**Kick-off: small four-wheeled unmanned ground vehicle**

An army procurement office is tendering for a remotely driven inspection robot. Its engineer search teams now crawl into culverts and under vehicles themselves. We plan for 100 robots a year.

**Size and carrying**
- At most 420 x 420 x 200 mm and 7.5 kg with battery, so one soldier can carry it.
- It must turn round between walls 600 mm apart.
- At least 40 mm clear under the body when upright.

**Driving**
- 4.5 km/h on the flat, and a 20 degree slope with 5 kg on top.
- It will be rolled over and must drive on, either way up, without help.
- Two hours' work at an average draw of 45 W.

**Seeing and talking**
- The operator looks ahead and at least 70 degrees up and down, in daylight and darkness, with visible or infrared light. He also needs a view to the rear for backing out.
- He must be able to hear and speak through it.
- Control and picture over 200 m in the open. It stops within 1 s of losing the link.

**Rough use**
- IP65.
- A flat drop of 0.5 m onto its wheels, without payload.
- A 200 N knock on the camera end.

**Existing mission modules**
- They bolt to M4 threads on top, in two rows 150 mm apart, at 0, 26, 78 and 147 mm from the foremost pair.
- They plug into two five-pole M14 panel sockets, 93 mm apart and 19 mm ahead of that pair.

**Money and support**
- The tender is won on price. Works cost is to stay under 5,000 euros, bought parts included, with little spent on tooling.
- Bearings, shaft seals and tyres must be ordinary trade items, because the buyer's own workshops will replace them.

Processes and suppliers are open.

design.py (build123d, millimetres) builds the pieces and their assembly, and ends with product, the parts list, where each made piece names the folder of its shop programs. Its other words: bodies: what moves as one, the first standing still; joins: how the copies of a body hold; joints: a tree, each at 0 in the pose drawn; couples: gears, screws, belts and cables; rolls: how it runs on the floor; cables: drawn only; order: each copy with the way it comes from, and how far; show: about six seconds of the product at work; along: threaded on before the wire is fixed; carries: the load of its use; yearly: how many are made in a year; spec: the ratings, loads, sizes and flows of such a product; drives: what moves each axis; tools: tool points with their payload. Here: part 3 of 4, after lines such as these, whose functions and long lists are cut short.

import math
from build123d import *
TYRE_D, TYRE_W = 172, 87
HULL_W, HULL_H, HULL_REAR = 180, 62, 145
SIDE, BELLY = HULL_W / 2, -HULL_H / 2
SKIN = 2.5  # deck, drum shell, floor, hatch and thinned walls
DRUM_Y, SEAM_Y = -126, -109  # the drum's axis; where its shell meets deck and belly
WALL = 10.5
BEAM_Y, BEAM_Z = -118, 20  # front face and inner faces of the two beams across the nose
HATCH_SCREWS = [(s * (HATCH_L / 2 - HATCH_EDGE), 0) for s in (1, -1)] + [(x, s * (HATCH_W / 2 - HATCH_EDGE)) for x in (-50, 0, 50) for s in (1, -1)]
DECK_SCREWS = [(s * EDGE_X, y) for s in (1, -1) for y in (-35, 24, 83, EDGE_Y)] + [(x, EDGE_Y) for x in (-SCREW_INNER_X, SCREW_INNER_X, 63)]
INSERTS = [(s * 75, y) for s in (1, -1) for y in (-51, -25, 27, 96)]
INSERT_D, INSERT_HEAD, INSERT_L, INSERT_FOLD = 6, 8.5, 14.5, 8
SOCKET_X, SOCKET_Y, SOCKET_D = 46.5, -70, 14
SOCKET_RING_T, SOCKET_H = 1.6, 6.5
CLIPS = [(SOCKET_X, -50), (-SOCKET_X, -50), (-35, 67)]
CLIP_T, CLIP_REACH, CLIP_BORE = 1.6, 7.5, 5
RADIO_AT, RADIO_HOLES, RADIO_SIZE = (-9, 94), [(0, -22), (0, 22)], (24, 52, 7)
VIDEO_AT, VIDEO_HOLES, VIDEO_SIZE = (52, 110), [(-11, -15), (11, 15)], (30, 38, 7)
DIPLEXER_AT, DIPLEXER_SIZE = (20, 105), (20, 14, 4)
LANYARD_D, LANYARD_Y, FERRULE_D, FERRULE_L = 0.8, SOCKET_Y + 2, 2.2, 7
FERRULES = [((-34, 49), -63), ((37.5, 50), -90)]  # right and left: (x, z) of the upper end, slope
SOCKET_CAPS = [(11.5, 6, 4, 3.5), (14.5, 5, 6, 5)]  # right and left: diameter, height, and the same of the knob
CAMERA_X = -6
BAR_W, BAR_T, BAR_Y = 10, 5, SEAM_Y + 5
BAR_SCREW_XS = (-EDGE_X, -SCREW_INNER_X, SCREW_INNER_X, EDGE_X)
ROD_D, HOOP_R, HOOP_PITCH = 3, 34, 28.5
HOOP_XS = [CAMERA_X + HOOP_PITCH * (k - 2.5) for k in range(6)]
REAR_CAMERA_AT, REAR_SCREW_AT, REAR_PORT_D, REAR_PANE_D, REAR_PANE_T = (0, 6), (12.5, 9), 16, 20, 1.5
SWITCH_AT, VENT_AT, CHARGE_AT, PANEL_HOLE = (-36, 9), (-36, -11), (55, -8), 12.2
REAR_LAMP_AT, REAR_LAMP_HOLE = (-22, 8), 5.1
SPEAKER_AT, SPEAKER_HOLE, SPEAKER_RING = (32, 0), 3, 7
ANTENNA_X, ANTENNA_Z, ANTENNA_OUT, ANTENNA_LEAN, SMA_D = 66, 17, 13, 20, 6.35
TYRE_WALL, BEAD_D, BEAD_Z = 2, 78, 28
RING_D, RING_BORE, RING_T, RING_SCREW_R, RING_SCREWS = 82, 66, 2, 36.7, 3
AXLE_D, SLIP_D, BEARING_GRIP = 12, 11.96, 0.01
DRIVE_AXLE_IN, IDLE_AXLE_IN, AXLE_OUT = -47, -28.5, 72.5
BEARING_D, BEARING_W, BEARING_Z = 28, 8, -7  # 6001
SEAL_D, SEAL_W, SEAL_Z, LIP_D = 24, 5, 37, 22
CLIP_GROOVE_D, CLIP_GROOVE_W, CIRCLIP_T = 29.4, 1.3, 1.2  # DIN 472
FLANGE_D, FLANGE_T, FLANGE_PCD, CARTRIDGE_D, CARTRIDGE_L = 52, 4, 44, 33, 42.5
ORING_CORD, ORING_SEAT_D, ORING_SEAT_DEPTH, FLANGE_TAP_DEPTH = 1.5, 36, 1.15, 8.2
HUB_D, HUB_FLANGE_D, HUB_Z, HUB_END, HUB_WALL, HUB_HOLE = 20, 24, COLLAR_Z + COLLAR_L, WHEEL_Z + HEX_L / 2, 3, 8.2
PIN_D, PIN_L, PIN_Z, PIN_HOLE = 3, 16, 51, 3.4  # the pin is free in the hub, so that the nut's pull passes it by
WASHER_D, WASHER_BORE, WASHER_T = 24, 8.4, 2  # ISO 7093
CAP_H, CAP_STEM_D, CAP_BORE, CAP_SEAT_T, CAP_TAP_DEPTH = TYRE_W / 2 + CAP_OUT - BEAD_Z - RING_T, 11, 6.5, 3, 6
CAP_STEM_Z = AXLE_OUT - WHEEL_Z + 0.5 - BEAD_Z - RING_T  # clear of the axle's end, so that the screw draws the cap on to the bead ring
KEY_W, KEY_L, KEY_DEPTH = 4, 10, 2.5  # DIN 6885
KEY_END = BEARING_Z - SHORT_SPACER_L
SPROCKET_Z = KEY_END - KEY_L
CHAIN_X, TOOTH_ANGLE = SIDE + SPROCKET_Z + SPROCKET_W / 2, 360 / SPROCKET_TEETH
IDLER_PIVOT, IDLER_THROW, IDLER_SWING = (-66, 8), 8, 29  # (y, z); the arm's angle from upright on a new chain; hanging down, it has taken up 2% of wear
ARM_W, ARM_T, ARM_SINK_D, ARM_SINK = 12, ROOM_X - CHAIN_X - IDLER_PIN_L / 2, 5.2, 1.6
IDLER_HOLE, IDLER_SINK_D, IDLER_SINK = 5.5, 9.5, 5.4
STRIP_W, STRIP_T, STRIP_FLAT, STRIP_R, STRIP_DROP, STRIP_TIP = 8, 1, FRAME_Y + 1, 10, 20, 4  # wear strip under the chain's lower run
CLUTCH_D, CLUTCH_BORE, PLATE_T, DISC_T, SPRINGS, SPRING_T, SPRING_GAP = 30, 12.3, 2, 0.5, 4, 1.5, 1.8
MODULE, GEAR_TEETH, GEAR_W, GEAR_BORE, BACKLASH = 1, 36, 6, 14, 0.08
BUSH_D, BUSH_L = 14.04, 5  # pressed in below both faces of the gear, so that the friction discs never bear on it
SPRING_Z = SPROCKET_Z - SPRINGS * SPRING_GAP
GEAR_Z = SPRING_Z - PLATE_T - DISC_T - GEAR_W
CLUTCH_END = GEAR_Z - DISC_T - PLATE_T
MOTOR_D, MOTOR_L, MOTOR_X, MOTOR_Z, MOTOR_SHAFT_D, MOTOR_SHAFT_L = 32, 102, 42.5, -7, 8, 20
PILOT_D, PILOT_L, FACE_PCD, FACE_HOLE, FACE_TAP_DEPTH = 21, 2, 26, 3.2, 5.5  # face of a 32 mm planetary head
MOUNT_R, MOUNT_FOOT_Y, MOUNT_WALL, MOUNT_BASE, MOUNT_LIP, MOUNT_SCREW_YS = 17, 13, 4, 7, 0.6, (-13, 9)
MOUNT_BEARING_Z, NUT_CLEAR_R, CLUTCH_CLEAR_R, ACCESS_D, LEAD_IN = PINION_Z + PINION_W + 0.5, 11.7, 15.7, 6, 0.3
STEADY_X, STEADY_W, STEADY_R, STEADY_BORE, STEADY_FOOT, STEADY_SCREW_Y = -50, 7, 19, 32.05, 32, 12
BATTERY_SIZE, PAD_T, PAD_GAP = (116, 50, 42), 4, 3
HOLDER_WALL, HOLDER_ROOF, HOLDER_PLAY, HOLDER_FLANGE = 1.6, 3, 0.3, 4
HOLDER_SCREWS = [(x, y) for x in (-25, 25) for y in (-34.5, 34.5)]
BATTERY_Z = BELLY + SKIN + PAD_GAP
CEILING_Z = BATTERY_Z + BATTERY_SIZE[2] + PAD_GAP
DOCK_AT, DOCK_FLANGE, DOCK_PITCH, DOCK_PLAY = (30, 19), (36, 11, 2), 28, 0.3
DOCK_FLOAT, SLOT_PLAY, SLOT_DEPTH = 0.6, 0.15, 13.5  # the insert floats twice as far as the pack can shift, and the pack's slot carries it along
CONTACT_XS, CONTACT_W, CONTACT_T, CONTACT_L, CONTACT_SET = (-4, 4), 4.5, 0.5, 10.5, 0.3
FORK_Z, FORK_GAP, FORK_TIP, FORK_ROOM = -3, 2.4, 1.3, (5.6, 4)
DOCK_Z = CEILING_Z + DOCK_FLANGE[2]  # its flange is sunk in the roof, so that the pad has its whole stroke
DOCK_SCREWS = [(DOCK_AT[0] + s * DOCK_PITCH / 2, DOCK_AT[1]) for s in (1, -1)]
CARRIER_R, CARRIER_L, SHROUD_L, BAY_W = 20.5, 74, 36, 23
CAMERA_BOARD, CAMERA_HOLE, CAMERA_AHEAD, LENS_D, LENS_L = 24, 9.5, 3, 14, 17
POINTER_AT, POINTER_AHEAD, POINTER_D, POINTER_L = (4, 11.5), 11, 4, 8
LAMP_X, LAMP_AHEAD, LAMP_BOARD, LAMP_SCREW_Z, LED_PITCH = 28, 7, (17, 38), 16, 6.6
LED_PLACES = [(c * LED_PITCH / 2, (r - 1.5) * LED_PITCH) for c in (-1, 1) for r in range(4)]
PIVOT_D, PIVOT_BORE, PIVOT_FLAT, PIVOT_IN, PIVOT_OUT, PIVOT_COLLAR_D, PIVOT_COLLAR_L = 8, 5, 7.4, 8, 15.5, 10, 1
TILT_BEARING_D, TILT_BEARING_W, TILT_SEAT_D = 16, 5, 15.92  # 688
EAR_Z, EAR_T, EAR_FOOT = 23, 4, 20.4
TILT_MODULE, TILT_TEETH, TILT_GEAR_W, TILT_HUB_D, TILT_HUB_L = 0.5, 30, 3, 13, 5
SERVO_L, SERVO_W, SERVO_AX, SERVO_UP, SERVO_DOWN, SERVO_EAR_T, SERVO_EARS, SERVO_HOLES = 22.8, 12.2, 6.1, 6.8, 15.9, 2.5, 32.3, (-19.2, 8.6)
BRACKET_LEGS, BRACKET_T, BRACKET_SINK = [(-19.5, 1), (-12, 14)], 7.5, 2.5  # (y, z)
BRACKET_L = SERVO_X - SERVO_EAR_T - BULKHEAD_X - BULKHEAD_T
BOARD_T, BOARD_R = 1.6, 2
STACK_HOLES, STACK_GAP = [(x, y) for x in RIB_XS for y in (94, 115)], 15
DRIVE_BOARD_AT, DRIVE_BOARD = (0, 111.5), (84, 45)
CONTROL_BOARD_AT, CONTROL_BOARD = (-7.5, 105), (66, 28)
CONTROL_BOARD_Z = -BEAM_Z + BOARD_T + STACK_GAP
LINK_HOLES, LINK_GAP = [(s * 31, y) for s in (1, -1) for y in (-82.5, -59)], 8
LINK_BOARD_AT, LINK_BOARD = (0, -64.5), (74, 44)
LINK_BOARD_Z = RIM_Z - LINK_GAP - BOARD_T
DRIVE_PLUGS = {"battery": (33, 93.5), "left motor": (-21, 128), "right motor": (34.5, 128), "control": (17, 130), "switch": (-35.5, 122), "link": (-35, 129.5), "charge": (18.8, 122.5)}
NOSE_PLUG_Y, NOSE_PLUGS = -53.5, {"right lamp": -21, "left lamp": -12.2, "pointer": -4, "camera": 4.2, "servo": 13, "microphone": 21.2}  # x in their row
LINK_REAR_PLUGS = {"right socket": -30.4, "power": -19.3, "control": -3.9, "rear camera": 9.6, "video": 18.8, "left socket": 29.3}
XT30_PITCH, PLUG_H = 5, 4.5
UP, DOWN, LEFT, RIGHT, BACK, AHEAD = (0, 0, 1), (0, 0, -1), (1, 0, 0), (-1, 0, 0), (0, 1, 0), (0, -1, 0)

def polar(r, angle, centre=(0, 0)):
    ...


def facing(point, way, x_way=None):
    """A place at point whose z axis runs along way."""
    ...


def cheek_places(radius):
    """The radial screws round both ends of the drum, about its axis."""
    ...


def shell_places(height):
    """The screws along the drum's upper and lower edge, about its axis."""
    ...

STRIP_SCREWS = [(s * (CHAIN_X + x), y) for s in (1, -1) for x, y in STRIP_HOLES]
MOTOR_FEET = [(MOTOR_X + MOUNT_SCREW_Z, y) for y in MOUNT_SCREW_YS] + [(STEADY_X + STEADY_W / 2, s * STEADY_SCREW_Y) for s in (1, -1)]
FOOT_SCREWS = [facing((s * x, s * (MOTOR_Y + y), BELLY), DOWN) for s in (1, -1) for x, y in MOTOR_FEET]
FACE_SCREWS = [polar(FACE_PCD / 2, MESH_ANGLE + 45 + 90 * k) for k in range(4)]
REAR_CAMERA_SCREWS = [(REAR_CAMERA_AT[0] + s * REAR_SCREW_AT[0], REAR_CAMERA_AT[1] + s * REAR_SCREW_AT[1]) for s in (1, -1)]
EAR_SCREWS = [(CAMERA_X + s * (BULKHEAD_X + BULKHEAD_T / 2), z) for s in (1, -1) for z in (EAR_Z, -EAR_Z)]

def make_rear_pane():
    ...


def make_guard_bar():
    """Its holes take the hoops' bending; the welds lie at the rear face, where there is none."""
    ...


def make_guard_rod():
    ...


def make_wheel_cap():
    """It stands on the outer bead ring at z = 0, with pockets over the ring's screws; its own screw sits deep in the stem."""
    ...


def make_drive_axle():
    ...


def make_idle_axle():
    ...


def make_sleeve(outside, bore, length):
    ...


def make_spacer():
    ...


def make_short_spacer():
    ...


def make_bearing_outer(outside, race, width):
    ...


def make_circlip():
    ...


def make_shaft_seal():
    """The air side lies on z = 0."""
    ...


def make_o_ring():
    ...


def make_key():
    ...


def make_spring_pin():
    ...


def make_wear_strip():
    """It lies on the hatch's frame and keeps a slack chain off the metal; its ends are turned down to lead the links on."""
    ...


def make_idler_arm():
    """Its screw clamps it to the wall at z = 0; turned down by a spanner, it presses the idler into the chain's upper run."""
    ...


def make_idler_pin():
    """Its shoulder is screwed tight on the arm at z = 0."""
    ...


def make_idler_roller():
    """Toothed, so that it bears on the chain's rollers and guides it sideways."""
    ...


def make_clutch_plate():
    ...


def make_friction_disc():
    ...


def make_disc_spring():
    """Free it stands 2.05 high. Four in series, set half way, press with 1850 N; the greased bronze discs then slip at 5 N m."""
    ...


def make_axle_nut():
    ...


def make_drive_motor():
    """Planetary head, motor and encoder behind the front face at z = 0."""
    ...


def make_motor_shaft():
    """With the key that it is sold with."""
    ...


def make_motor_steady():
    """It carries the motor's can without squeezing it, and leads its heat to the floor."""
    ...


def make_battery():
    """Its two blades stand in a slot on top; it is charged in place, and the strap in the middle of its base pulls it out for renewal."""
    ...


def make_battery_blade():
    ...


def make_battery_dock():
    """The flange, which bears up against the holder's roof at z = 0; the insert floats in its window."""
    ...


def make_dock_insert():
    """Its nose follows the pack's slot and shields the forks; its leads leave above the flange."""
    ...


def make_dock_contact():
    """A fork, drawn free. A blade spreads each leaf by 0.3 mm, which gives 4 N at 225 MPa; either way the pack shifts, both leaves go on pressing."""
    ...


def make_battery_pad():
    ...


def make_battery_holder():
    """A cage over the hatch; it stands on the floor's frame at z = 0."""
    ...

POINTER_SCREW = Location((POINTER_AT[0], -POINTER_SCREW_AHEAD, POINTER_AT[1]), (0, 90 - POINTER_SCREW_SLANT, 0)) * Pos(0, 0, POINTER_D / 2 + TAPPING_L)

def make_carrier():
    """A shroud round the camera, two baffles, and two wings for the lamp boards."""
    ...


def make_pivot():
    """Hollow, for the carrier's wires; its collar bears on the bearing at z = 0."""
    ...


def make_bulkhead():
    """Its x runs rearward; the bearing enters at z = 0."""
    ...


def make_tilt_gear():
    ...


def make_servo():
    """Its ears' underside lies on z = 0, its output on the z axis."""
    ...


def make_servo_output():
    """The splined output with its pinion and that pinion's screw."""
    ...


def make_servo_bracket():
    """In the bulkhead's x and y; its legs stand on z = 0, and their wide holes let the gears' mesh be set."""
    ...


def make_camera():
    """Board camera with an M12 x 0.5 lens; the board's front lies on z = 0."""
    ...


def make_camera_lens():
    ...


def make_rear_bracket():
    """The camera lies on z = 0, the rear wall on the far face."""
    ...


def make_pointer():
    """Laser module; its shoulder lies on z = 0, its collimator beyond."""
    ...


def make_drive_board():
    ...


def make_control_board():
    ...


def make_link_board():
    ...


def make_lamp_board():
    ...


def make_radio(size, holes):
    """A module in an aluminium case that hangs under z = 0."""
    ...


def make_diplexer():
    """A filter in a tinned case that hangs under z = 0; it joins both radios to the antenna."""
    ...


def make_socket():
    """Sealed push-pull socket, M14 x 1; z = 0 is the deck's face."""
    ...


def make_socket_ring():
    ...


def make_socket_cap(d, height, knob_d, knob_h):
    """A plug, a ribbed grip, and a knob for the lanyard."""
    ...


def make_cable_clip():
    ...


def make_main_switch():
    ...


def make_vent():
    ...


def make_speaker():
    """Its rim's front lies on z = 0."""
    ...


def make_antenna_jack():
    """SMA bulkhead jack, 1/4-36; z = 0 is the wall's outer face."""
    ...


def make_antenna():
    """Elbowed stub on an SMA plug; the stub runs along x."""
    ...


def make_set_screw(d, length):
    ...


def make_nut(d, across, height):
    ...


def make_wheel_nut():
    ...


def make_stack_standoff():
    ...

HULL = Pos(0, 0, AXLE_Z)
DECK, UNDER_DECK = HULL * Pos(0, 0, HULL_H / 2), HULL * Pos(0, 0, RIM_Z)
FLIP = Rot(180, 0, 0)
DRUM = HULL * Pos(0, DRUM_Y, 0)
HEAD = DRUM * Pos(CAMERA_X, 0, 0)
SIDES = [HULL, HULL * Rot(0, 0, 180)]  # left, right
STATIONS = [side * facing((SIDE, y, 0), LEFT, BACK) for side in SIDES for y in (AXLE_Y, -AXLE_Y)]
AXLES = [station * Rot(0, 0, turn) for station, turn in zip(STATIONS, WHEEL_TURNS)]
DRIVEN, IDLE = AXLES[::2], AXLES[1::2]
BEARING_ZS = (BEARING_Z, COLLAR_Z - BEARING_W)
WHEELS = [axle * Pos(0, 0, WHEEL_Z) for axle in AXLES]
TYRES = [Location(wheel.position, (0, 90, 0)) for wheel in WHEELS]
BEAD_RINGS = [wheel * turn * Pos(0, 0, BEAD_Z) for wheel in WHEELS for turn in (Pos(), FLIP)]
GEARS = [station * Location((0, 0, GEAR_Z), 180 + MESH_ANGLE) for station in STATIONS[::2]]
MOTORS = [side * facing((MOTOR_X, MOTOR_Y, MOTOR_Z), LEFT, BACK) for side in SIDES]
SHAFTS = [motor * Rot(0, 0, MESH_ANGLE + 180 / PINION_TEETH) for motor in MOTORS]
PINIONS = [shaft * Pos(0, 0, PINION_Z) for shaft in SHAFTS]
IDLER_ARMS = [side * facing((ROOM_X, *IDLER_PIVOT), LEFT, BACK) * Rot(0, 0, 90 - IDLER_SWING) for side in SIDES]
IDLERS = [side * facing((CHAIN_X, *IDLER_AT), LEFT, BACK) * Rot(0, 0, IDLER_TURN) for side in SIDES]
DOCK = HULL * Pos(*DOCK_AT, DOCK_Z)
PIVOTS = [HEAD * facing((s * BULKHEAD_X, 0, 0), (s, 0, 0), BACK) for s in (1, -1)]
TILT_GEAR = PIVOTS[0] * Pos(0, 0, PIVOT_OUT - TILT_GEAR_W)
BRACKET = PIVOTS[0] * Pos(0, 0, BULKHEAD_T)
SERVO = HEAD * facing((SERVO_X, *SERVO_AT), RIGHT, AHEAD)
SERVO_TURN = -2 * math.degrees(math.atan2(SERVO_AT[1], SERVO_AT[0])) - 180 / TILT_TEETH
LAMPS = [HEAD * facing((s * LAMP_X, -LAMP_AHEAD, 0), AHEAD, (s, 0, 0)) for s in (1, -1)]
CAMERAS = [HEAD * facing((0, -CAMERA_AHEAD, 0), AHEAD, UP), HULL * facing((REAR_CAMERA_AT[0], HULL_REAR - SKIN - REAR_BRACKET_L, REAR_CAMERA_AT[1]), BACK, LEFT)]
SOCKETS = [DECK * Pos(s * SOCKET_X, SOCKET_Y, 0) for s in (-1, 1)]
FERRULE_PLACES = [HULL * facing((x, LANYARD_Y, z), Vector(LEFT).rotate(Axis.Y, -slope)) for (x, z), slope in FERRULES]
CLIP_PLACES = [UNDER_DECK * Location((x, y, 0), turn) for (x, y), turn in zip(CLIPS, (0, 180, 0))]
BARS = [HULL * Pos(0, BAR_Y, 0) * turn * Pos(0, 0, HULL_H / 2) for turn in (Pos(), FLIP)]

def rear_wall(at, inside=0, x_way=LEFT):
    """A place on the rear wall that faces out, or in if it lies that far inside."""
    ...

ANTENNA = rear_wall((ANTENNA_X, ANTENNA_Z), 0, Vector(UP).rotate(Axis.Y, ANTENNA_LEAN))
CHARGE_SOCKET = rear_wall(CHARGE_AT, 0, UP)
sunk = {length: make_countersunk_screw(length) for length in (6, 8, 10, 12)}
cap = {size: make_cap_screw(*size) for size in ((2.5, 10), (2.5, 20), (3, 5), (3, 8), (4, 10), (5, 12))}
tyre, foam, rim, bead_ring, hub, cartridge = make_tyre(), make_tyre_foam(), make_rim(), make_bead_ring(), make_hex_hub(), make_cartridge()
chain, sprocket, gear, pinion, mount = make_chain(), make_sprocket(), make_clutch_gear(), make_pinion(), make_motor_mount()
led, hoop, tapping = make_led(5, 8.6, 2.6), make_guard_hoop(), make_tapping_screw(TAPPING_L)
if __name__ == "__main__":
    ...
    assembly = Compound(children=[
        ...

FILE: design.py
        *[place * make_guard_bar() for place in BARS],  # Guard bar
        *[DRUM * Pos(x, 0) * hoop for x in HOOP_XS],  # Guard hoop
        *[DRUM * Pos(HOOP_XS[k] + HOOP_PITCH / 2, -HOOP_R) * make_guard_rod() for k in (0, 1, 3, 4)],  # Guard rod
        *[BARS[0] * Pos(x, 0, BAR_T) * sunk[12] for x in BAR_SCREW_XS],  # Upper guard screw
        *[BARS[1] * Pos(x, 0, BAR_T) * sunk[10] for x in BAR_SCREW_XS],  # Lower guard screw

        *[place * tyre for place in TYRES],  # Tyre
        *[place * foam for place in TYRES],  # Tyre foam
        *[wheel * rim for wheel in WHEELS],  # Rim
        *[place * bead_ring for place in BEAD_RINGS],  # Bead ring
        *[place * Pos(*polar(RING_SCREW_R, 360 * k / RING_SCREWS), RING_T) * tapping for place in BEAD_RINGS for k in range(RING_SCREWS)],  # Ring screw
        *[place * Pos(0, 0, HUB_END) * make_sleeve(WASHER_D, WASHER_BORE, WASHER_T) for place in AXLES],  # Wheel washer
        *[place * Pos(0, 0, HUB_END + WASHER_T) * make_wheel_nut() for place in AXLES],  # Wheel nut
        *[wheel * Pos(0, 0, BEAD_Z + RING_T) * make_wheel_cap() for wheel in WHEELS],  # Wheel cap
        *[wheel * Pos(0, 0, BEAD_Z + RING_T + CAP_STEM_Z + CAP_SEAT_T) * cap[3, 8] for wheel in WHEELS],  # Cap screw
        *[place * hub for place in AXLES],  # Hex hub
        *[place * facing((0, 0, PIN_Z), BACK, UP) * make_spring_pin() for place in AXLES],  # Hub pin

        *[station * cartridge for station in STATIONS],  # Cartridge
        *[station * Pos(*polar(FLANGE_PCD / 2, 45 + 90 * k), FLANGE_T) * cap[4, 10] for station in STATIONS for k in range(4)],  # Flange screw
        *[station * Pos(0, 0, -ORING_SEAT_DEPTH / 2) * make_o_ring() for station in STATIONS],  # Flange O-ring
        *[station * Pos(0, 0, SEAL_Z + SEAL_W) * FLIP * make_shaft_seal() for station in STATIONS],  # Shaft seal
        *[station * Pos(0, 0, BEARING_Z - CIRCLIP_T) * make_circlip() for station in STATIONS],  # Circlip
        *[station * Pos(0, 0, z) * make_bearing_outer(BEARING_D, 17.1, BEARING_W) for station in STATIONS for z in BEARING_ZS],  # Wheel bearing outer ring
        *[place * Pos(0, 0, z) * make_sleeve(17.1, AXLE_D, BEARING_W) for place in AXLES for z in BEARING_ZS],  # Wheel bearing inner ring
        *[place * make_drive_axle() for place in DRIVEN],  # Drive axle
        *[place * make_idle_axle() for place in IDLE],  # Idle axle
        *[place * Pos(0, 0, BEARING_Z + BEARING_W) * make_spacer() for place in AXLES],  # Spacer
        *[place * Pos(0, 0, KEY_END) * make_short_spacer() for place in AXLES],  # Short spacer
        *[place * facing((0, AXLE_D / 2 - KEY_DEPTH, KEY_END - KEY_L / 2), BACK, UP) * make_key() for place in AXLES],  # Key
        *[place * Pos(0, 0, SPROCKET_Z) * sprocket for place in AXLES],  # Sprocket
        *[place * Pos(0, 0, z) * FLIP * make_axle_nut() for place, z in zip(AXLES, 2 * (CLUTCH_END, SPROCKET_Z))],  # Axle nut
        *[side * facing((CHAIN_X, 0, 0), LEFT, BACK) * chain for side in SIDES],  # Chain
        *[side * Pos(CHAIN_X, 0, -BEAM_Z) * make_wear_strip() for side in SIDES],  # Wear strip
        *[HULL * Pos(x, y, STRIP_T - BEAM_Z) * cap[3, 5] for x, y in STRIP_SCREWS],  # Strip screw
        *[arm * make_idler_arm() for arm in IDLER_ARMS],  # Idler arm
        *[arm * Pos(IDLER_THROW, 0, -ARM_T) * make_idler_pin() for arm in IDLER_ARMS],  # Idler pin
        *[idler * make_idler_roller() for idler in IDLERS],  # Idler roller
        *[arm * Pos(0, 0, WALL - IDLER_SINK) * cap[5, 12] for arm in IDLER_ARMS],  # Idler screw
        *[place * Pos(0, 0, z) * make_clutch_plate() for place in DRIVEN for z in (SPRING_Z - PLATE_T, CLUTCH_END)],  # Clutch plate
        *[place * Pos(0, 0, z) * make_friction_disc() for place in DRIVEN for z in (GEAR_Z + GEAR_W, GEAR_Z - DISC_T)],  # Friction disc
        *[place * Pos(0, 0, SPROCKET_Z - (k + k % 2) * SPRING_GAP) * (Pos() if k % 2 else FLIP) * make_disc_spring() for place in DRIVEN for k in range(SPRINGS)],  # Disc spring
        *[place * gear for place in GEARS],  # Clutch gear
        *[place * Pos(0, 0, (GEAR_W - BUSH_L) / 2) * make_sleeve(BUSH_D, AXLE_D, BUSH_L) for place in GEARS],  # Gear bush
        *[motor * make_drive_motor() for motor in MOTORS],  # Drive motor
        *[shaft * make_motor_shaft() for shaft in SHAFTS],  # Motor shaft
        *[place * pinion for place in PINIONS],  # Pinion
        *[motor * mount for motor in MOTORS],  # Motor mount
        *[motor * Pos(x, y, MOUNT_WALL) * cap[3, 8] for motor in MOTORS for x, y in FACE_SCREWS],  # Motor screw
        *[shaft * Pos(0, 0, MOUNT_BEARING_Z) * make_sleeve(10.6, MOTOR_SHAFT_D, TILT_BEARING_W) for shaft in SHAFTS],  # Pinion bearing inner ring
        *[motor * Pos(0, 0, MOUNT_BEARING_Z) * make_bearing_outer(TILT_BEARING_D, 10.6, TILT_BEARING_W) for motor in MOTORS],  # Pinion bearing outer ring
        *[motor * Pos(0, 0, STEADY_X - MOTOR_X) * make_motor_steady() for motor in MOTORS],  # Motor steady
        *[HULL * place * sunk[8] for place in FOOT_SCREWS],  # Foot screw

        HULL * Pos(0, 0, BATTERY_Z) * make_battery(),  # Battery
        *[HULL * Pos(*DOCK_AT, BATTERY_Z + BATTERY_SIZE[2] - SLOT_DEPTH) * Pos(x, 0) * make_battery_blade() for x in CONTACT_XS],  # Battery blade
        *[HULL * Pos(0, 0, z + (PAD_GAP - PAD_T) / 2) * make_battery_pad() for z in (BATTERY_Z + BATTERY_SIZE[2], BELLY + SKIN)],  # Battery pad
        HULL * Pos(0, 0, -BEAM_Z) * make_battery_holder(),  # Battery holder
        *[HULL * Pos(x, y, HOLDER_FLANGE - BEAM_Z) * cap[3, 8] for x, y in HOLDER_SCREWS],  # Holder screw
        DOCK * make_battery_dock(),  # Battery dock
        DOCK * make_dock_insert(),  # Dock insert
        *[DOCK * Pos(x, 0, FORK_Z) * make_dock_contact() for x in CONTACT_XS],  # Dock contact
        *[HULL * Pos(x, y, CEILING_Z) * FLIP * sunk[8] for x, y in DOCK_SCREWS],  # Dock screw
        *[HULL * Pos(x, y, DOCK_Z + HOLDER_ROOF) * make_nut(3, 5.5, 2.4) for x, y in DOCK_SCREWS],  # Dock nut

        HEAD * make_carrier(),  # Carrier
        *[pivot * make_pivot() for pivot in PIVOTS],  # Pivot
        *[pivot * make_sleeve(10.6, PIVOT_D, TILT_BEARING_W) for pivot in PIVOTS],  # Tilt bearing inner ring
        *[pivot * make_bearing_outer(TILT_BEARING_D, 10.6, TILT_BEARING_W) for pivot in PIVOTS],  # Tilt bearing outer ring
        *[pivot * make_bulkhead() for pivot in PIVOTS],  # Bulkhead
        *[HULL * facing((x, BEAM_Y - EAR_T, z), AHEAD) * cap[2.5, 10] for x, z in EAR_SCREWS],  # Bulkhead screw
        PIVOTS[0] * Pos(0, 0, -PIVOT_COLLAR_L - PIVOT_IN) * make_sleeve(PIVOT_BORE - 0.04, PIVOT_BORE - 0.5, PIVOT_COLLAR_L + PIVOT_IN + PIVOT_OUT),  # Cable sleeve
        TILT_GEAR * make_tilt_gear(),  # Tilt gear
        TILT_GEAR * facing((PIVOT_FLAT - PIVOT_D / 2 + 3, 0, -TILT_HUB_L / 2), LEFT) * make_set_screw(2.5, 3),  # Tilt set screw
        BRACKET * make_servo_bracket(),  # Servo bracket

        *[BRACKET * Pos(x, y, BRACKET_L - BRACKET_SINK) * cap[2.5, 20] for x, y in BRACKET_LEGS],  # Bracket screw
        SERVO * make_servo(),  # Tilt servo
        SERVO * Rot(0, 0, SERVO_TURN) * make_servo_output(),  # Servo output
        *[SERVO * Pos(x, 0) * FLIP * tapping for x in SERVO_HOLES],  # Servo screw
        *[place * make_camera() for place in CAMERAS],  # Camera
        *[place * make_camera_lens() for place in CAMERAS],  # Camera lens
        *[place * Pos(s * CAMERA_HOLE, s * CAMERA_HOLE, -BOARD_T) * FLIP * tapping for place in CAMERAS for s in (1, -1)],  # Camera screw
        HEAD * facing((POINTER_AT[0], -POINTER_AHEAD - 1, POINTER_AT[1]), AHEAD, UP) * make_pointer(),  # Pointer lamp
        HEAD * POINTER_SCREW * tapping,  # Pointer screw
        *[lamp * make_lamp_board() for lamp in LAMPS],  # Lamp board
        *[lamp * Pos(x, y, BOARD_T) * led for lamp in LAMPS for x, y in LED_PLACES[:4]],  # White LED
        *[lamp * Pos(x, y, BOARD_T) * led for lamp in LAMPS for x, y in LED_PLACES[4:]],  # Infrared LED
        *[lamp * Pos(0, s * LAMP_SCREW_Z, BOARD_T) * tapping for lamp in LAMPS for s in (1, -1)],  # Lamp screw

        CAMERAS[1] * make_rear_bracket(),  # Rear bracket
        *[rear_wall(at) * tapping for at in REAR_CAMERA_SCREWS],  # Rear bracket screw
        rear_wall(REAR_CAMERA_AT) * Pos(0, 0, -REAR_PANE_T) * make_rear_pane(),  # Rear pane
        rear_wall(REAR_LAMP_AT, SKIN + 1) * FLIP * led,  # White LED
        rear_wall(SWITCH_AT) * make_main_switch(),  # Main switch
        rear_wall(SWITCH_AT, SKIN) * make_nut(12, 14, 2),  # Switch nut
        rear_wall(VENT_AT) * make_vent(),  # Vent
        rear_wall(VENT_AT, SKIN) * make_nut(12, 15, 2.8),  # Vent nut
        rear_wall(SPEAKER_AT, SKIN) * FLIP * make_speaker(),  # Speaker
        ANTENNA * make_antenna_jack(),  # Antenna jack
        ANTENNA * Pos(0, 0, -WALL) * FLIP * make_nut(SMA_D, 8, 2),  # Jack nut
        ANTENNA * make_antenna(),  # Antenna
        CHARGE_SOCKET * make_socket(),  # Charging socket
        CHARGE_SOCKET * make_socket_ring(),  # Charging socket ring
        CHARGE_SOCKET * Pos(0, 0, -SKIN) * FLIP * make_nut(SOCKET_D, 17, 2.5),  # Charging socket nut
        CHARGE_SOCKET * Pos(0, 0, SOCKET_H) * make_socket_cap(*SOCKET_CAPS[0]),  # Charging socket cap

        HULL * Pos(*DRIVE_BOARD_AT, -BEAM_Z) * make_drive_board(),  # Drive board
        *[HULL * Pos(x, y, BOARD_T - BEAM_Z) * make_stack_standoff() for x, y in STACK_HOLES],  # Stack standoff
        HULL * Pos(*CONTROL_BOARD_AT, CONTROL_BOARD_Z) * make_control_board(),  # Control board
        *[HULL * Pos(x, y, CONTROL_BOARD_Z + BOARD_T) * cap[3, 5] for x, y in STACK_HOLES],  # Board screw
        HULL * Pos(*LINK_BOARD_AT, LINK_BOARD_Z + BOARD_T) * Rot(0, 180, 0) * make_link_board(),  # Link board
        *[HULL * Pos(x, y, LINK_BOARD_Z) * FLIP * cap[3, 5] for x, y in LINK_HOLES],  # Board screw
        *[UNDER_DECK * Pos(x, y) * FLIP * make_nut(3, 5.5, LINK_GAP) for x, y in LINK_HOLES],  # Link standoff
        *[DECK * Pos(x, y) * sunk[6] for x, y in LINK_HOLES],  # Standoff screw
        UNDER_DECK * Pos(*RADIO_AT) * make_radio(RADIO_SIZE, RADIO_HOLES),  # Control radio
        UNDER_DECK * Pos(*VIDEO_AT) * make_radio(VIDEO_SIZE, VIDEO_HOLES),  # Video transmitter
        UNDER_DECK * Pos(*DIPLEXER_AT) * make_diplexer(),  # Diplexer
        *[DECK * Pos(*at) * Pos(x, y) * sunk[8] for at, holes in ((RADIO_AT, RADIO_HOLES), (VIDEO_AT, VIDEO_HOLES)) for x, y in holes],  # Radio screw
        *[place * make_cable_clip() for place in CLIP_PLACES],  # Cable clip
        *[DECK * Pos(x, y) * sunk[8] for x, y in CLIPS],  # Clip screw
        *[place * Pos(0, 0, -CLIP_T) * FLIP * make_nut(3, 5.5, 2.4) for place in CLIP_PLACES],  # Clip nut
        *[place * make_socket() for place in SOCKETS],  # Module socket
        *[place * Pos(0, 0, -SKIN) * FLIP * make_nut(SOCKET_D, 17, 2.5) for place in SOCKETS],  # Socket nut
        SOCKETS[0] * make_socket_ring(),  # Red socket ring
        SOCKETS[1] * make_socket_ring(),  # Black socket ring
        SOCKETS[0] * Pos(0, 0, SOCKET_H) * make_socket_cap(*SOCKET_CAPS[0]),  # Small socket cap
        SOCKETS[1] * Pos(0, 0, SOCKET_H) * make_socket_cap(*SOCKET_CAPS[1]),  # Large socket cap
        *[place * make_sleeve(FERRULE_D, LANYARD_D, FERRULE_L) for place in FERRULE_PLACES],  # Lanyard ferrule
    ])


# ======================================== Product ========================================


def copies(name, count, start=1):
    return [f"{name}-{k}" for k in range(start, start + count)]


def share(k, **each):
    """The k-th set of copies, counted from 0, of pieces that come so many to a set."""
    return [copy for name, count in each.items() for copy in copies(name.replace("_", " "), count, k * count + 1)]


def made(name, material, finish):
    return {name: {"folder": name.lower().replace(" ", "_"), "material": material, "finish": finish}}


def bought(what, finish, material, grams, *threads, **more):
    return {"bought": what, "finish": finish, "material": material, "grams": grams, "threads": list(threads), **more}


def thread(male, d, pitch, start, end, at=(0, 0)):
    return {"male": male, "d": d, "pitch": pitch, "from": [*at, start], "to": [*at, end]}


def screws(what, *names, finish="stainless steel"):
    return {name: {"bought": what, "finish": finish} for name in names}


def way(place, along=UP):
    """A direction of a place, in the product."""
    return [round(v, 6) for v in (place * Pos(*along)).position - place.position]


def put(names, source=None, travel=0, **more):
    return {"put": names.split(", ") if isinstance(names, str) else names, **({"from": source, "travel": travel} if source else {}), **more}


def hinge(name, place, body=None, **more):
    return {"name": name, "type": "hinge", "on": "hull", "moves": body or name, "at": list(place.position), "axis": LEFT, **more}


AXLE_NAMES = ("Drive axle-1", "Idle axle-1", "Drive axle-2", "Idle axle-2")
WHEEL_NAMES, SIDE_NAMES = ("rear left wheel", "front left wheel", "front right wheel", "rear right wheel"), ("left", "right")
BLACK, ANODISED, STEEL = "#17181a paint", "#17181a anodised aluminium", "stainless steel"
MOTOR_UNIT = "planetary gear motor 32 mm, 14.4 V, 60 W, 21:1, 320 rpm, 1.45 N m, gearhead good for 2.8 N m, keyed shaft, encoder"
SERVO_UNIT = "digital micro servo 5 V, metal gears, 0.35 N m, 180 deg, with 30-tooth pinion"  # the pinion is a stock one, screwed to its spline
CAMERA_UNIT = "colour board camera 24 x 24, 5 V 0.6 W, M12 lens, no infrared filter"
SOCKET_UNIT = "sealed push-pull panel socket M14 x 1, 5 poles, 3 A, IP68, with nut, coding ring and cap"
CHARGE_UNIT = "sealed push-pull charging socket M14 x 1, 2 poles, 5 A, IP68, keyed apart from the module sockets, with nut, ring and cap"
BATTERY_UNIT = "lithium-ion pouch battery pack in a hard case, 14.4 V 6.6 Ah, 20 A, with protection, thermistor and two recessed blades"
DOCK_UNIT = "floating blind-mate battery connector with two forked contacts, 2 poles, 30 A, flange mount, with silicone leads"
SWITCH_UNIT = "sealed latching push switch 12 mm, 36 V 2 A, IP67, with nut"
VENT_UNIT = "membrane pressure vent M12 x 1.5, IP68, with nut"
JACK_UNIT = "sealed SMA bulkhead jack with coaxial lead and nut"

PIECES = {
    **made("Hull tub", "aluminium 6061-T6", ANODISED),
    **made("Deck", "aluminium 5052-H32", "#26282b anodised aluminium"),
    **made("Hatch", "aluminium 5052-H32", ANODISED),
    **made("Drum shell", "aluminium 5052-H32", ANODISED),
    **made("Drum gasket", "foam", "black rubber"),
    **made("Pane tape", "foam", "black plastic"),
    **made("Pane", "PC", "clear"),
    **made("Rear pane", "PC", "clear"),
    **made("Guard bar", "mild steel S235", BLACK),
    **made("Guard hoop", "alloy steel 42CrMo4", BLACK),
    **made("Guard rod", "alloy steel 42CrMo4", BLACK),
    **made("Tyre foam", "foam", "grey plastic"),
    **made("Rim", "PA6-GF30", "black plastic"),
    **made("Wheel cap", "PA12", "black plastic"),
    **made("Bead ring", "aluminium 5052-H32", "aluminium"),
    **made("Hex hub", "aluminium 7075-T6", "aluminium"),
    **made("Cartridge", "aluminium 6061-T6", ANODISED),
    **made("Drive axle", "alloy steel 42CrMo4", "nickel"),
    **made("Idle axle", "alloy steel 42CrMo4", "nickel"),
    **made("Spacer", "aluminium 7075-T6", "aluminium"),
    **made("Short spacer", "aluminium 7075-T6", "aluminium"),
    **made("Wear strip", "acetal (POM)", "white plastic"),
    **made("Idler arm", "mild steel S235", "zinc steel"),
    **made("Idler pin", "stainless steel 303", STEEL),
    **made("Idler roller", "acetal (POM)", "white plastic"),
    **made("Clutch plate", "stainless steel 304", STEEL),
    **made("Friction disc", "phosphor bronze", "bronze"),
    **made("Clutch gear", "case-hardening steel 16MnCr5", "steel"),
    **made("Pinion", "case-hardening steel 16MnCr5", "steel"),
    **made("Motor mount", "aluminium 6061-T6", "aluminium"),
    **made("Motor steady", "aluminium 6061-T6", "aluminium"),
    **made("Battery holder", "PA12", "dark grey plastic"),
    **made("Battery pad", "foam", "dark grey plastic"),
    **made("Carrier", "PA12", "black plastic"),
    **made("Pivot", "stainless steel 303", STEEL),
    **made("Bulkhead", "acetal (POM)", "white plastic"),
    **made("Tilt gear", "brass C360", "brass"),
    **made("Servo bracket", "PA12", "black plastic"),
    **made("Rear bracket", "PA12", "black plastic"),
    **made("Drive board", "FR4", "green plastic"),
    **made("Control board", "FR4", "green plastic"),
    **made("Link board", "FR4", "green plastic"),
    **made("Lamp board", "FR4", "green plastic"),
    "Tyre": bought("model truck tyre 172 x 87, studded, bead 78", "black rubber", "rubber", 180),
    "Deck seal": bought("O-ring 245 x 2, nbr", "black rubber", "rubber NBR", 3),
    "Hatch gasket": bought("O-ring 110 x 2, nbr", "black rubber", "rubber NBR", 1.3),
    "Module insert": bought("countersunk rivet nut M4, closed end, sealed under its head, stainless", STEEL, "stainless steel 304", 2, thread(False, 4, 0.7, 0, 1.5 - INSERT_L), set=True),
    "Hub pin": bought("slotted spring pin 3 x 16", "blackened steel", "spring steel", 0.6),
    "Shaft seal": bought("rotary shaft seal 15 x 24 x 5, type AS, nbr", "black rubber", "rubber NBR", 4),
    "Circlip": bought("bore circlip DIN 472 28 x 1.2, groove 29.4 x 1.3", "blackened steel", "spring steel", 1.8, flexible=True),
    "Key": bought("parallel key DIN6885 A 4 x 4 x 10, steel C45", "steel", "steel C45", 1.2),
    "Sprocket": bought("sprocket 04B-1, 17 teeth, hub on one side, bore 12, keyway 4", "steel", "steel C45", 28),
    "Chain": bought("roller chain 04B-1, simplex, 84 pitches, 3 kN, greased, with a riveted joining link", "steel", "steel C45", 60, flexible=True),
    "Wheel washer": bought("large washer ISO 7093 M8, 8.4 x 24 x 2", STEEL, "stainless steel 304", 6.3),
    "Axle nut": bought("slotted lock nut KM1 M12 x 1", "zinc steel", "steel C45", 7, thread(False, AXLE_D, 1, 0, 4)),
    "Disc spring": bought("disc spring 25 x 12.2 x 1.5, series A, 2.05 high when free, drawn set to 1850 N", "blackened steel", "spring steel", 4.4),
    "Gear bush": bought("wrapped bronze bush 12 x 14 x 5", "bronze", "phosphor bronze", 1.8),
    "Drive motor": bought(MOTOR_UNIT, "steel", "steel C45", 385, *[thread(False, 3, 0.5, 0, -FACE_TAP_DEPTH, at) for at in FACE_SCREWS]),
    "Motor shaft": bought(MOTOR_UNIT, "steel", "hardened shaft steel", 9),
    "Tilt servo": bought(SERVO_UNIT, "black plastic", "ABS", 13),
    "Servo output": bought(SERVO_UNIT, "brass", "brass C360", 4),
    "Battery": bought(BATTERY_UNIT, "#2a56a8 plastic", "ABS", 600),
    "Battery blade": bought(BATTERY_UNIT, "brass", "brass C260", 0.4),
    "Battery dock": bought(DOCK_UNIT, "black plastic", "PA6", 0.8),
    "Dock insert": bought(DOCK_UNIT, "black plastic", "PA6", 4),
    "Dock contact": bought(DOCK_UNIT, "brass", "phosphor bronze", 0.5, flexible=True),
    "Camera": bought(CAMERA_UNIT, "black plastic", "ABS", 9),
    "Camera lens": bought(CAMERA_UNIT, "#30384a plastic", "glass", 0.1),
    "Pointer lamp": bought("red laser module 4 mm with collimator and driver, class 2, 5 V 20 mA", "#e02418 plastic", "brass C360", 0.6),
    "White LED": bought("white LED 5 mm, 3.1 V 20 mA", "#eef2f4 plastic", "PC", 0.3),
    "Infrared LED": bought("infrared LED 5 mm, 850 nm, 1.5 V 20 mA", "#dfe4ea plastic", "PC", 0.3),
    "Microphone": bought("sealed electret microphone 8 x 6, IP67", "#4a4d50 plastic", "aluminium 6061-T6", 0.6),
    "Speaker": bought("waterproof speaker 28 mm, 8 ohm 1 W, IP67", "black plastic", "ABS", 6),
    "Main switch": bought(SWITCH_UNIT, "blackened steel", "stainless steel 304", 8, thread(True, 12, 0.75, 0, -12)),
    "Switch nut": bought(SWITCH_UNIT, STEEL, "stainless steel 304", 1, thread(False, 12, 0.75, 0, 2)),
    "Vent": bought(VENT_UNIT, "black plastic", "PA6", 2, thread(True, 12, 1.5, 0, -7)),
    "Vent nut": bought(VENT_UNIT, "black plastic", "PA6", 0.4, thread(False, 12, 1.5, 0, 2.8)),
    "Antenna jack": bought(JACK_UNIT, "brass", "brass C360", 5, thread(True, SMA_D, 0.706, 2, 8), thread(True, SMA_D, 0.706, 0, -WALL - 3)),
    "Jack nut": bought(JACK_UNIT, "brass", "brass C360", 0.4, thread(False, SMA_D, 0.706, 0, 2)),
    "Antenna": bought("elbowed rubber stub antenna, dual-band 868 MHz and 2.4 GHz, SMA plug", "black plastic", "TPE", 8, thread(False, SMA_D, 0.706, 3.5, 8)),
    "Diplexer": bought("antenna diplexer 868 MHz and 2.4 GHz, 40 dB isolation, with three coaxial sockets and an adhesive pad", "steel", "brass C260", 3),
    "Charging socket": bought(CHARGE_UNIT, "blackened steel", "brass C360", 12, thread(True, SOCKET_D, 1, 0, -8)),
    "Charging socket nut": bought(CHARGE_UNIT, "steel", "brass C360", 2, thread(False, SOCKET_D, 1, 0, 2.5)),
    "Charging socket ring": bought(CHARGE_UNIT, "black plastic", "PA6", 0.3),
    "Charging socket cap": bought(CHARGE_UNIT, "blackened steel", "aluminium 6061-T6", 2.5),
    "Control radio": bought("data and voice radio module 868 MHz with band filter, 5 V 1 W", "aluminium", "aluminium 6061-T6", 18, *[thread(False, 3, 0.5, 0, -6, at) for at in RADIO_HOLES]),
    "Video transmitter": bought("video and audio transmitter 2.4 GHz, 14.4 V 3 W, input good for 36 V", "aluminium", "aluminium 6061-T6", 17, *[thread(False, 3, 0.5, 0, -6, at) for at in VIDEO_HOLES]),
    "Module socket": bought(SOCKET_UNIT, "blackened steel", "brass C360", 12, thread(True, SOCKET_D, 1, 0, -8)),
    "Socket nut": bought(SOCKET_UNIT, "steel", "brass C360", 2, thread(False, SOCKET_D, 1, 0, 2.5)),
    "Red socket ring": bought(SOCKET_UNIT, "#d3201a plastic", "PA6", 0.3),
    "Black socket ring": bought(SOCKET_UNIT, "black plastic", "PA6", 0.3),
    "Small socket cap": bought(SOCKET_UNIT, "blackened steel", "aluminium 6061-T6", 2.5),
    "Large socket cap": bought(SOCKET_UNIT, "blackened steel", "aluminium 6061-T6", 3.5),
    "Lanyard ferrule": bought("crimp sleeve of a socket cap's lanyard, 2.2 x 7", "blackened steel", "brass C360", 0.2),
    "Cable sleeve": bought("heat-shrink cable sleeve 5 mm, glue-lined", "black plastic", "PVC", 0.1),
    "Cable clip": bought("nylon P-clip 5 mm, 8 wide, hole 3.2", "white plastic", "PA6", 0.3),
    "Stack standoff": bought("brass board spacer M3 x 15, male-female", "brass", "brass C360", 3.3, thread(True, 3, 0.5, 0, -6), thread(False, 3, 0.5, STACK_GAP, STACK_GAP - 6)),
    "Link standoff": bought("brass board spacer M3 x 8, tapped through", "brass", "brass C360", 1.3, thread(False, 3, 0.5, 0, LINK_GAP)),
    "Wheel bearing inner ring": {"bought": "BEARING 6001", "grams": 7},
    "Wheel bearing outer ring": {"bought": "BEARING 6001", "grams": 15},
    **screws("BEARING 688", "Tilt bearing inner ring", "Tilt bearing outer ring", "Pinion bearing inner ring", "Pinion bearing outer ring", finish="steel"),
    **screws("ORING 32x1.5", "Flange O-ring", finish="black rubber"),
    **screws("ISO10642 M3x6", "Standoff screw"),
    **screws("ISO10642 M3x8", "Deck screw", "Hatch screw", "Shell screw", "Radio screw", "Clip screw", "Dock screw", "Foot screw"),
    **screws("ISO10642 M3x10", "Lower guard screw", finish="blackened steel"),
    **screws("ISO10642 M3x12", "Upper guard screw", finish="blackened steel"),
    **screws("ISO4762 M2.5x10", "Bulkhead screw"),
    **screws("ISO4762 M2.5x20", "Bracket screw"),
    **screws("ISO4762 M3x5", "Board screw", "Strip screw"),
    **screws("ISO4762 M3x8", "Holder screw", "Motor screw", "Cap screw"),
    **screws("ISO4762 M4x10", "Flange screw"),
    **screws("ISO4762 M5x12", "Idler screw"),
    **screws("ISO4026 M2.5x3", "Tilt set screw"),
    **screws("TAPPING 2.2x9.5", "Ring screw", "Servo screw", "Camera screw", "Lamp screw", "Pointer screw", "Rear bracket screw"),
    **screws("ISO4032 M3", "Clip nut", "Dock nut"),
    **screws("ISO7040 M8", "Wheel nut"),
}


def wheel_body(k):
    clutch = share(k // 2, Clutch_gear=1, Gear_bush=1, Clutch_plate=2, Friction_disc=2, Disc_spring=SPRINGS)
    shaft = share(k, Wheel_bearing_inner_ring=2, Spacer=1, Short_spacer=1, Key=1, Sprocket=1, Axle_nut=1, Hex_hub=1, Hub_pin=1)
    wheel = share(k, Rim=1, Tyre=1, Tyre_foam=1, Bead_ring=2, Ring_screw=2 * RING_SCREWS, Wheel_washer=1, Wheel_nut=1, Wheel_cap=1, Cap_screw=1)
    return [AXLE_NAMES[k], *shaft, *wheel, *([] if k % 2 else clutch)]


BODIES = {
    "hull": ["Hull tub-1"],
    **{name: wheel_body(k) for k, name in enumerate(WHEEL_NAMES)},
    **{f"{side} pinion": share(k, Motor_shaft=1, Pinion=1, Pinion_bearing_inner_ring=1) for k, side in enumerate(SIDE_NAMES)},
    **{f"{side} idler": share(k, Idler_roller=1) for k, side in enumerate(SIDE_NAMES)},
    "camera head": share(0, Carrier=1, Pivot=2, Cable_sleeve=1, Tilt_bearing_inner_ring=2, Tilt_gear=1, Tilt_set_screw=1, Camera=1, Camera_lens=1, Camera_screw=2, Pointer_lamp=1, Pointer_screw=1, Lamp_board=2, White_LED=8, Infrared_LED=8, Lamp_screw=4),
    "servo output": ["Servo output-1"],
}

# Machine screws and plain nuts get thread locker that a hand tool undoes. Gears, clutches and chains run in one lithium grease.
JOINS = [
    *[[f"{a}-{k}", f"{b}-{k}", how] for k in range(1, 5) for a, b, how in (("Tyre", "Rim", "glue"), ("Shaft seal", "Cartridge", "press"), ("Circlip", "Cartridge", "snap"))],
    *[[piece, axle, "press"] for k, axle in enumerate(AXLE_NAMES) for piece in share(k, Wheel_bearing_inner_ring=2, Hub_pin=1)],
    *[[f"Axle nut-{k + 1}", axle, "glue"] for k, axle in enumerate(AXLE_NAMES)],  # thread locker, which keeps the clutch's setting
    *[[f"{piece}-{k}", f"Motor shaft-{k}", "glue"] for k in (1, 2) for piece in ("Pinion", "Pinion bearing inner ring")],  # retaining compound; the key drives
    *[[f"Camera lens-{k}", f"Camera-{k}", "glue"] for k in (1, 2)],
    *[[cap, f"Module socket-{k + 1}", "press"] for k, cap in enumerate(("Small socket cap-1", "Large socket cap-1"))],  # a push-pull latch
    ["Charging socket cap-1", "Charging socket-1", "press"],
    *[[f"{a}-{k}", f"{b}-{k}", "press"] for k in (1, 2) for a, b in (("Gear bush", "Clutch gear"), ("Tilt bearing outer ring", "Bulkhead"), ("Pinion bearing outer ring", "Motor mount"))],
    *[[f"Tilt bearing inner ring-{k}", f"Pivot-{k}", "glue"] for k in (1, 2)],
    *[[hoop, bar, "weld"] for hoop in copies("Guard hoop", 6) for bar in copies("Guard bar", 2)],  # TIG, preheated; the guard is then tempered at 550 C, and coated
    *[[rod, f"Guard hoop-{k + end}", "weld"] for rod, k in zip(copies("Guard rod", 4), (1, 2, 4, 5)) for end in (0, 1)],
    *[[insert, "Deck-1", "crimp"] for insert in copies("Module insert", len(INSERTS))],
    *[[lamp, f"Lamp board-{k + 1}", "solder"] for k in range(2) for lamp in share(k, White_LED=4, Infrared_LED=4)],
    *[[piece, "Carrier-1", "glue"] for piece in ("Pivot-1", "Pivot-2", "Pointer lamp-1")],
    *[[piece, "Drum shell-1", "glue"] for piece in ("Pane tape-1", "Microphone-1")],
    ["Pane-1", "Pane tape-1", "glue"],
    *[[piece, "Hull tub-1", "glue"] for piece in ("Rear pane-1", "Speaker-1", "Drum gasket-1", "White LED-9")],
    # what passes through the skin is screwed tight on a sealant that stays soft
    *[[piece, "Deck-1", "glue"] for piece in share(0, Radio_screw=4, Standoff_screw=4, Clip_screw=3, Module_socket=2)],
    *[[piece, "Hull tub-1", "glue"] for piece in share(0, Idler_screw=2, Rear_bracket_screw=2, Vent=1, Main_switch=1, Antenna_jack=1, Charging_socket=1, Foot_screw=len(FOOT_SCREWS))],
    ["Cable sleeve-1", "Pivot-1", "glue"],
    ["Diplexer-1", "Deck-1", "glue"],
    ["Battery pad-1", "Battery holder-1", "glue"],
    ["Battery pad-2", "Hatch-1", "glue"],
]


def station_steps(k):
    """The cartridge of wheel k, built aside and bolted on, and its sprocket."""
    n, out, inward = k + 1, way(STATIONS[k]), way(STATIONS[k], DOWN)
    near, far = ([f"Wheel bearing {ring} ring-{2 * k + i}" for ring in ("inner", "outer")] for i in (1, 2))
    return [
        {"group": f"cartridge {n}", "steps": [
            put(AXLE_NAMES[k]), put(far, inward, 95), put(f"Spacer-{n}", inward, 85), put(near, inward, 60),
            put(f"Cartridge-{n}", out, 90), put(f"Circlip-{n}", inward, 50), put(f"Shaft seal-{n}", out, 45),
            put(f"Short spacer-{n}", inward, 50), put(f"Key-{n}", way(AXLES[k], BACK), 10), put(f"Flange O-ring-{n}", inward, 50),
        ]},
        put(f"@cartridge {n}", out, 60),
        put(share(k, Flange_screw=4), out, 20),
        onto_axle(k, f"Sprocket-{n}", KEY_END),
    ]


def onto_axle(k, names, z):
    """From above, under the beam at the front, then along the axle from its inner end until it reaches z."""
    slide = z - (IDLE_AXLE_IN if k % 2 else DRIVE_AXLE_IN) + 1
    return put(names, path=[way(STATIONS[k], (0, 0, -slide)), *([] if STATIONS[k].position.Y > 0 else [[0, 25, 0]]), [0, 0, HULL_H]])


def clutch_steps(k):
    """Chain and clutch of side k."""
    n, inward, driven, idle = k + 1, way(MOTORS[k], DOWN), 2 * k, 2 * k + 1
    return [
        put(f"Chain-{n}", in_place="wound"),
        onto_axle(idle, f"Axle nut-{idle + 1}", SPROCKET_Z),
        *[onto_axle(driven, spring, SPROCKET_Z - i * SPRING_GAP) for i, spring in enumerate(share(k, Disc_spring=SPRINGS))],
        onto_axle(driven, f"Clutch plate-{2 * n - 1}", SPRING_Z), onto_axle(driven, f"Friction disc-{2 * n - 1}", SPRING_Z - PLATE_T),
        {"group": f"gear {n}", "steps": [put(f"Clutch gear-{n}"), put(f"Gear bush-{n}", inward, 12)]},
        onto_axle(driven, f"@gear {n}", GEAR_Z + GEAR_W), onto_axle(driven, f"Friction disc-{2 * n}", GEAR_Z),
        onto_axle(driven, f"Clutch plate-{2 * n}", GEAR_Z - DISC_T), onto_axle(driven, f"Axle nut-{driven + 1}", CLUTCH_END),
    ]


def motor_steps(k):
    n, out, inward = k + 1, way(MOTORS[k]), way(MOTORS[k], DOWN)
    return [
        {"group": f"mount {n}", "steps": [put(f"Motor mount-{n}"), put(f"Pinion bearing inner ring-{n}, Pinion bearing outer ring-{n}", inward, 25)]},
        {"group": f"motor {n}", "steps": [
            put(f"Drive motor-{n}, Motor shaft-{n}"), put(f"Pinion-{n}", out, 20), put(f"@mount {n}", out, 25),
            put(share(k, Motor_screw=4), out, 30), put(f"Motor steady-{n}", inward, 20),
        ]},
        put(f"@motor {n}", path=[way(MOTORS[k], (-12, 0, 0)), [0, 0, HULL_H]]),  # set down short of its place and slid into mesh
        put(share(k, Foot_screw=len(MOTOR_FEET)), DOWN, 15),
    ]


def idler_steps(k):
    """The arm is turned until the chain has 2 mm of play at mid-span, and clamped at 5 N m."""
    n, out, inward = k + 1, way(MOTORS[k]), way(MOTORS[k], DOWN)
    return [
        {"group": f"idler {n}", "steps": [put(f"Idler arm-{n}"), put(f"Idler roller-{n}", inward, 15), put(f"Idler pin-{n}", inward, 25)]},
        put(f"@idler {n}", UP, HULL_H), put(f"Idler screw-{n}", out, 25),
    ]


def wheel_steps(k):
    n, out, inward = k + 1, way(STATIONS[k]), way(STATIONS[k], DOWN)
    return [
        {"group": f"wheel {n}", "steps": [
            put(f"Tyre-{n}"), put(f"Tyre foam-{n}", out, TYRE_W), put(f"Rim-{n}", out, TYRE_W),
            put(f"Bead ring-{2 * n - 1}", out, 30), put(share(2 * k, Ring_screw=RING_SCREWS), out, 30),
            put(f"Bead ring-{2 * n}", inward, 30), put(share(2 * k + 1, Ring_screw=RING_SCREWS), inward, 30),
        ]},
        put(f"@wheel {n}", out, TYRE_W), put(f"Wheel washer-{n}", out, 50), put(f"Wheel nut-{n}", out, 50),
        put(f"Wheel cap-{n}", out, 60), put(f"Cap screw-{n}", out, 60),
    ]


def head_steps(k):
    """Pivot, bulkhead and lamp board at end k of the carrier."""
    n, out = k + 1, way(PIVOTS[k])
    return [
        put(f"Pivot-{n}", out, 15),
        put(f"Tilt bearing inner ring-{n}, Tilt bearing outer ring-{n}", out, 25),
        put(f"Bulkhead-{n}", out, 25),
        put(f"Lamp board-{n}", AHEAD, 30), put(share(k, White_LED=4, Infrared_LED=4), AHEAD, 20), put(share(k, Lamp_screw=2), AHEAD, 25),
    ]


ORDER = [
    put("Hull tub-1"),
    put("Rear pane-1, Vent-1, Antenna jack-1", BACK, 30),
    put("Charging socket ring-1", BACK, 10), put("Charging socket-1", BACK, 30), put("Charging socket cap-1", BACK, 12),
    put("Vent nut-1, Jack nut-1, Speaker-1, Charging socket nut-1, White LED-9", path=[[0, -25, 0], [0, 0, HULL_H]]),
    *[step for k in range(4) for step in station_steps(k)],
    put(copies("Wear strip", 2), UP, HULL_H), put(copies("Strip screw", len(STRIP_SCREWS)), UP, HULL_H),
    *clutch_steps(0), *clutch_steps(1),
    put("Drive board-1", UP, HULL_H), put(copies("Stack standoff", 4), UP, HULL_H),
    *motor_steps(0), *motor_steps(1),
    {"group": "holder", "steps": [put("Battery holder-1"), put("Battery pad-1, Battery dock-1, Dock insert-1, Dock contact-1, Dock contact-2", DOWN, 50), put(copies("Dock screw", 2), DOWN, 55), put(copies("Dock nut", 2), UP, 10)]},
    put("@holder", UP, HULL_H), put(copies("Holder screw", 4), UP, HULL_H),
    *idler_steps(0), *idler_steps(1),
    put("Main switch-1", BACK, 30), put("Switch nut-1", path=[[0, -22, 0], [0, 0, HULL_H]]),
    {"group": "rear camera", "steps": [put("Rear bracket-1"), put("Camera-2, Camera lens-2", AHEAD, 25), put(share(1, Camera_screw=2), AHEAD, 15)]},
    put("@rear camera", path=[[0, -10, 0], [0, 0, HULL_H]]), put(copies("Rear bracket screw", 2), BACK, 15),
    put("Control board-1", path=[[0, 0, 18], [0, -5, 0], [0, 0, 40]]), put(share(0, Board_screw=4), UP, 40),
    {"group": "servo", "steps": [put("Servo bracket-1"), put("Tilt servo-1, Servo output-1", DOWN, 20), put(copies("Servo screw", 2), LEFT, 25)]},
    {"group": "head", "steps": [
        put("Carrier-1"), put("Pointer lamp-1", BACK, 30), put("Pointer screw-1", way(POINTER_SCREW), 30),
        put("Camera-1, Camera lens-1", BACK, 35), put(share(0, Camera_screw=2), BACK, 20),
        *head_steps(0), *head_steps(1),
        put("Cable sleeve-1", LEFT, 28), put("Tilt gear-1", LEFT, 15), put("Tilt set screw-1", BACK, 12),
        put("@servo", LEFT, 25), put(copies("Bracket screw", 2), LEFT, 25),
    ]},
    put("@head", AHEAD, HULL_H), put(copies("Bulkhead screw", 4), AHEAD, 40),
    put("Drum gasket-1", AHEAD, HULL_H),
    {"group": "shell", "steps": [put("Drum shell-1"), put("Pane tape-1", BACK, 50), put("Pane-1", BACK, 50), put("Microphone-1", AHEAD, 10)]},
    put("@shell", AHEAD, HULL_H),
    *[put(screw, way(place), 15) for screw, place in zip(copies("Shell screw", 14), cheek_places(0) + shell_places(0))],
    put("Deck seal-1", UP, 10),
    {"group": "deck", "steps": [
        put("Deck-1"), put(copies("Module insert", len(INSERTS)), UP, 15),
        put("Red socket ring-1, Black socket ring-1", UP, 10), put(copies("Module socket", 2), UP, 20), put(copies("Socket nut", 2), DOWN, 15),
        put("Small socket cap-1, Large socket cap-1", UP, 12), put(copies("Lanyard ferrule", 2), UP, 12),
        put(["Control radio-1", "Video transmitter-1", "Diplexer-1", *copies("Link standoff", 4), *copies("Cable clip", 3)], DOWN, 15),
        put([*copies("Radio screw", 4), *copies("Standoff screw", 4), *copies("Clip screw", 3)], UP, 15), put(copies("Clip nut", 3), DOWN, 10),
        put("Link board-1", DOWN, 15), put(share(1, Board_screw=4), DOWN, 15),
    ]},
    put("@deck", UP, 30), put(copies("Deck screw", len(DECK_SCREWS)), UP, 15),
    {"group": "guard", "steps": [put("Guard bar-1"), put(copies("Guard hoop", 6), AHEAD, 20), put("Guard bar-2", BACK, 20), put(copies("Guard rod", 4), AHEAD, 10)]},
    put("@guard", AHEAD, 70), put(copies("Upper guard screw", 4), UP, 20), put(copies("Lower guard screw", 4), DOWN, 20),
    put("Battery-1, Battery blade-1, Battery blade-2", DOWN, 55), put("Hatch gasket-1", DOWN, 10),
    {"group": "hatch", "steps": [put("Hatch-1"), put("Battery pad-2", UP, 10)]},
    put("@hatch", DOWN, 15), put(copies("Hatch screw", len(HATCH_SCREWS)), DOWN, 15),
    put("Antenna-1", BACK, 15),
    *[step for k, place in enumerate(AXLES) for step in (put(f"Hex hub-{k + 1}", way(place), 35), put(f"Hub pin-{k + 1}", way(place, BACK), 25))],
    *[step for k in range(4) for step in wheel_steps(k)],
]


def cable(d, finish, *corners, turning=0):
    """A cable through corners in the hull, bent to 3.2 diameters at each; the first so many turn with the camera head."""
    points = [(HULL * Pos(*corner)).position for corner in corners]
    ways = [(b - a).normalized() for a, b in zip(points, points[1:])]
    through = [(0, points[0], ways[0])]
    for k, (before, after) in enumerate(zip(ways, ways[1:]), 1):
        back = max(3.2 * d * math.tan(math.radians(before.get_angle(after)) / 2), 0.5)
        through += [(k, points[k] - before * back, before), (k, points[k] + after * back, after)]
    through.append((len(ways), points[-1], ways[-1]))
    return {"d": d, "finish": finish, "through": [["camera head" if k < turning else "hull", list(at), list(along)] for k, at, along in through]}


def down_to(plugs, name, height, shift=0):
    """The last two corners of a cable that drops into an upright plug."""
    (x, y), board = plugs[name], -BEAM_Z if plugs is DRIVE_PLUGS else CONTROL_BOARD_Z
    return (x + shift, y, height), (x + shift, y, board + BOARD_T + PLUG_H)


def to_link(name):
    """The last corners of a cable that comes over the battery to the link board's rear edge."""
    x, edge = LINK_REAR_PLUGS[name], LINK_BOARD_AT[1] + LINK_BOARD[1] / 2
    return [(x, edge + 22, ROOF_Z), (x, edge + 11.5, ROOF_Z), (x, edge + 4, LINK_PLUG_Z), (x, edge - 2, LINK_PLUG_Z)]


def nose_loop(name, u, v, shift=0):
    """From the duct over the right motor, through a loop in front of the battery, up into a plug; u and v are the wire's place in the bundle."""
    x, (duct_x, duct_z) = NOSE_PLUGS[name] + shift, DUCT_AT
    shared = [(duct_x, -103, duct_z), (duct_x, -91, duct_z), (39, -86, duct_z), (39, -48, duct_z), (39, -48, -13), (-34, -48, -13), (-34, -48, 1)]
    return [*[(a + u, b + u, c + v) for a, b, c in shared], (x, NOSE_PLUG_Y, 1 + v), (x, NOSE_PLUG_Y, LINK_BOARD_Z - PLUG_H)]


def service_loop(x, height):
    """A loop behind the battery; with it the deck can be turned over and laid on the tyres, its leads plugged in."""
    return [(x, LOOP_YS[0], height), *[(x, y, LOOP_Z) for y in LOOP_YS], (x, LOOP_YS[1], ROOF_Z)]


def radio_loop(x, aside, height):
    """Forward over the left motor, down behind the battery, and back to a radio under the deck."""
    return [(x, 50, height), (x, 50, LOOP_Z), (x + aside, 50, LOOP_Z), (x + aside, 50, height)]


def from_head(d, finish, name, dy, dz, v, *inside, shift=0):
    """From a part on the carrier through the left pivot and the duct to the link board."""
    corners = [*inside, (CARRIER_L / 2 - PIVOT_IN - 2, dy, dz)]
    twist = (DUCT_AT[0] - dy, DRUM_Y + dy, dz)
    return cable(d, finish, *[(CAMERA_X + x, DRUM_Y + y, z) for x, y, z in corners], twist, *nose_loop(name, -dy, v, shift), turning=len(corners))


def lanyard(k, *loop):
    """From the knob of cap k over the loop's corners (x, z), through its ferrule, down to the socket's foot."""
    (top, slope), x, (_, height, _, knob) = FERRULES[k], (-SOCKET_X, SOCKET_X)[k], SOCKET_CAPS[k]
    through = [*loop, polar(-2.5, slope, top), polar(FERRULE_L + 2.5, slope, top), (x - math.copysign(10, x), HULL_H / 2 + 1)]
    return cable(LANYARD_D, DARK, (x, SOCKET_Y, HULL_H / 2 + SOCKET_H + height + knob - 1), *[(u, LANYARD_Y, z) for u, z in through])


RED, DARK, GREY = "red plastic", "black plastic", "grey plastic"
POLES = ((RED, -XT30_PITCH / 2), (DARK, XT30_PITCH / 2))
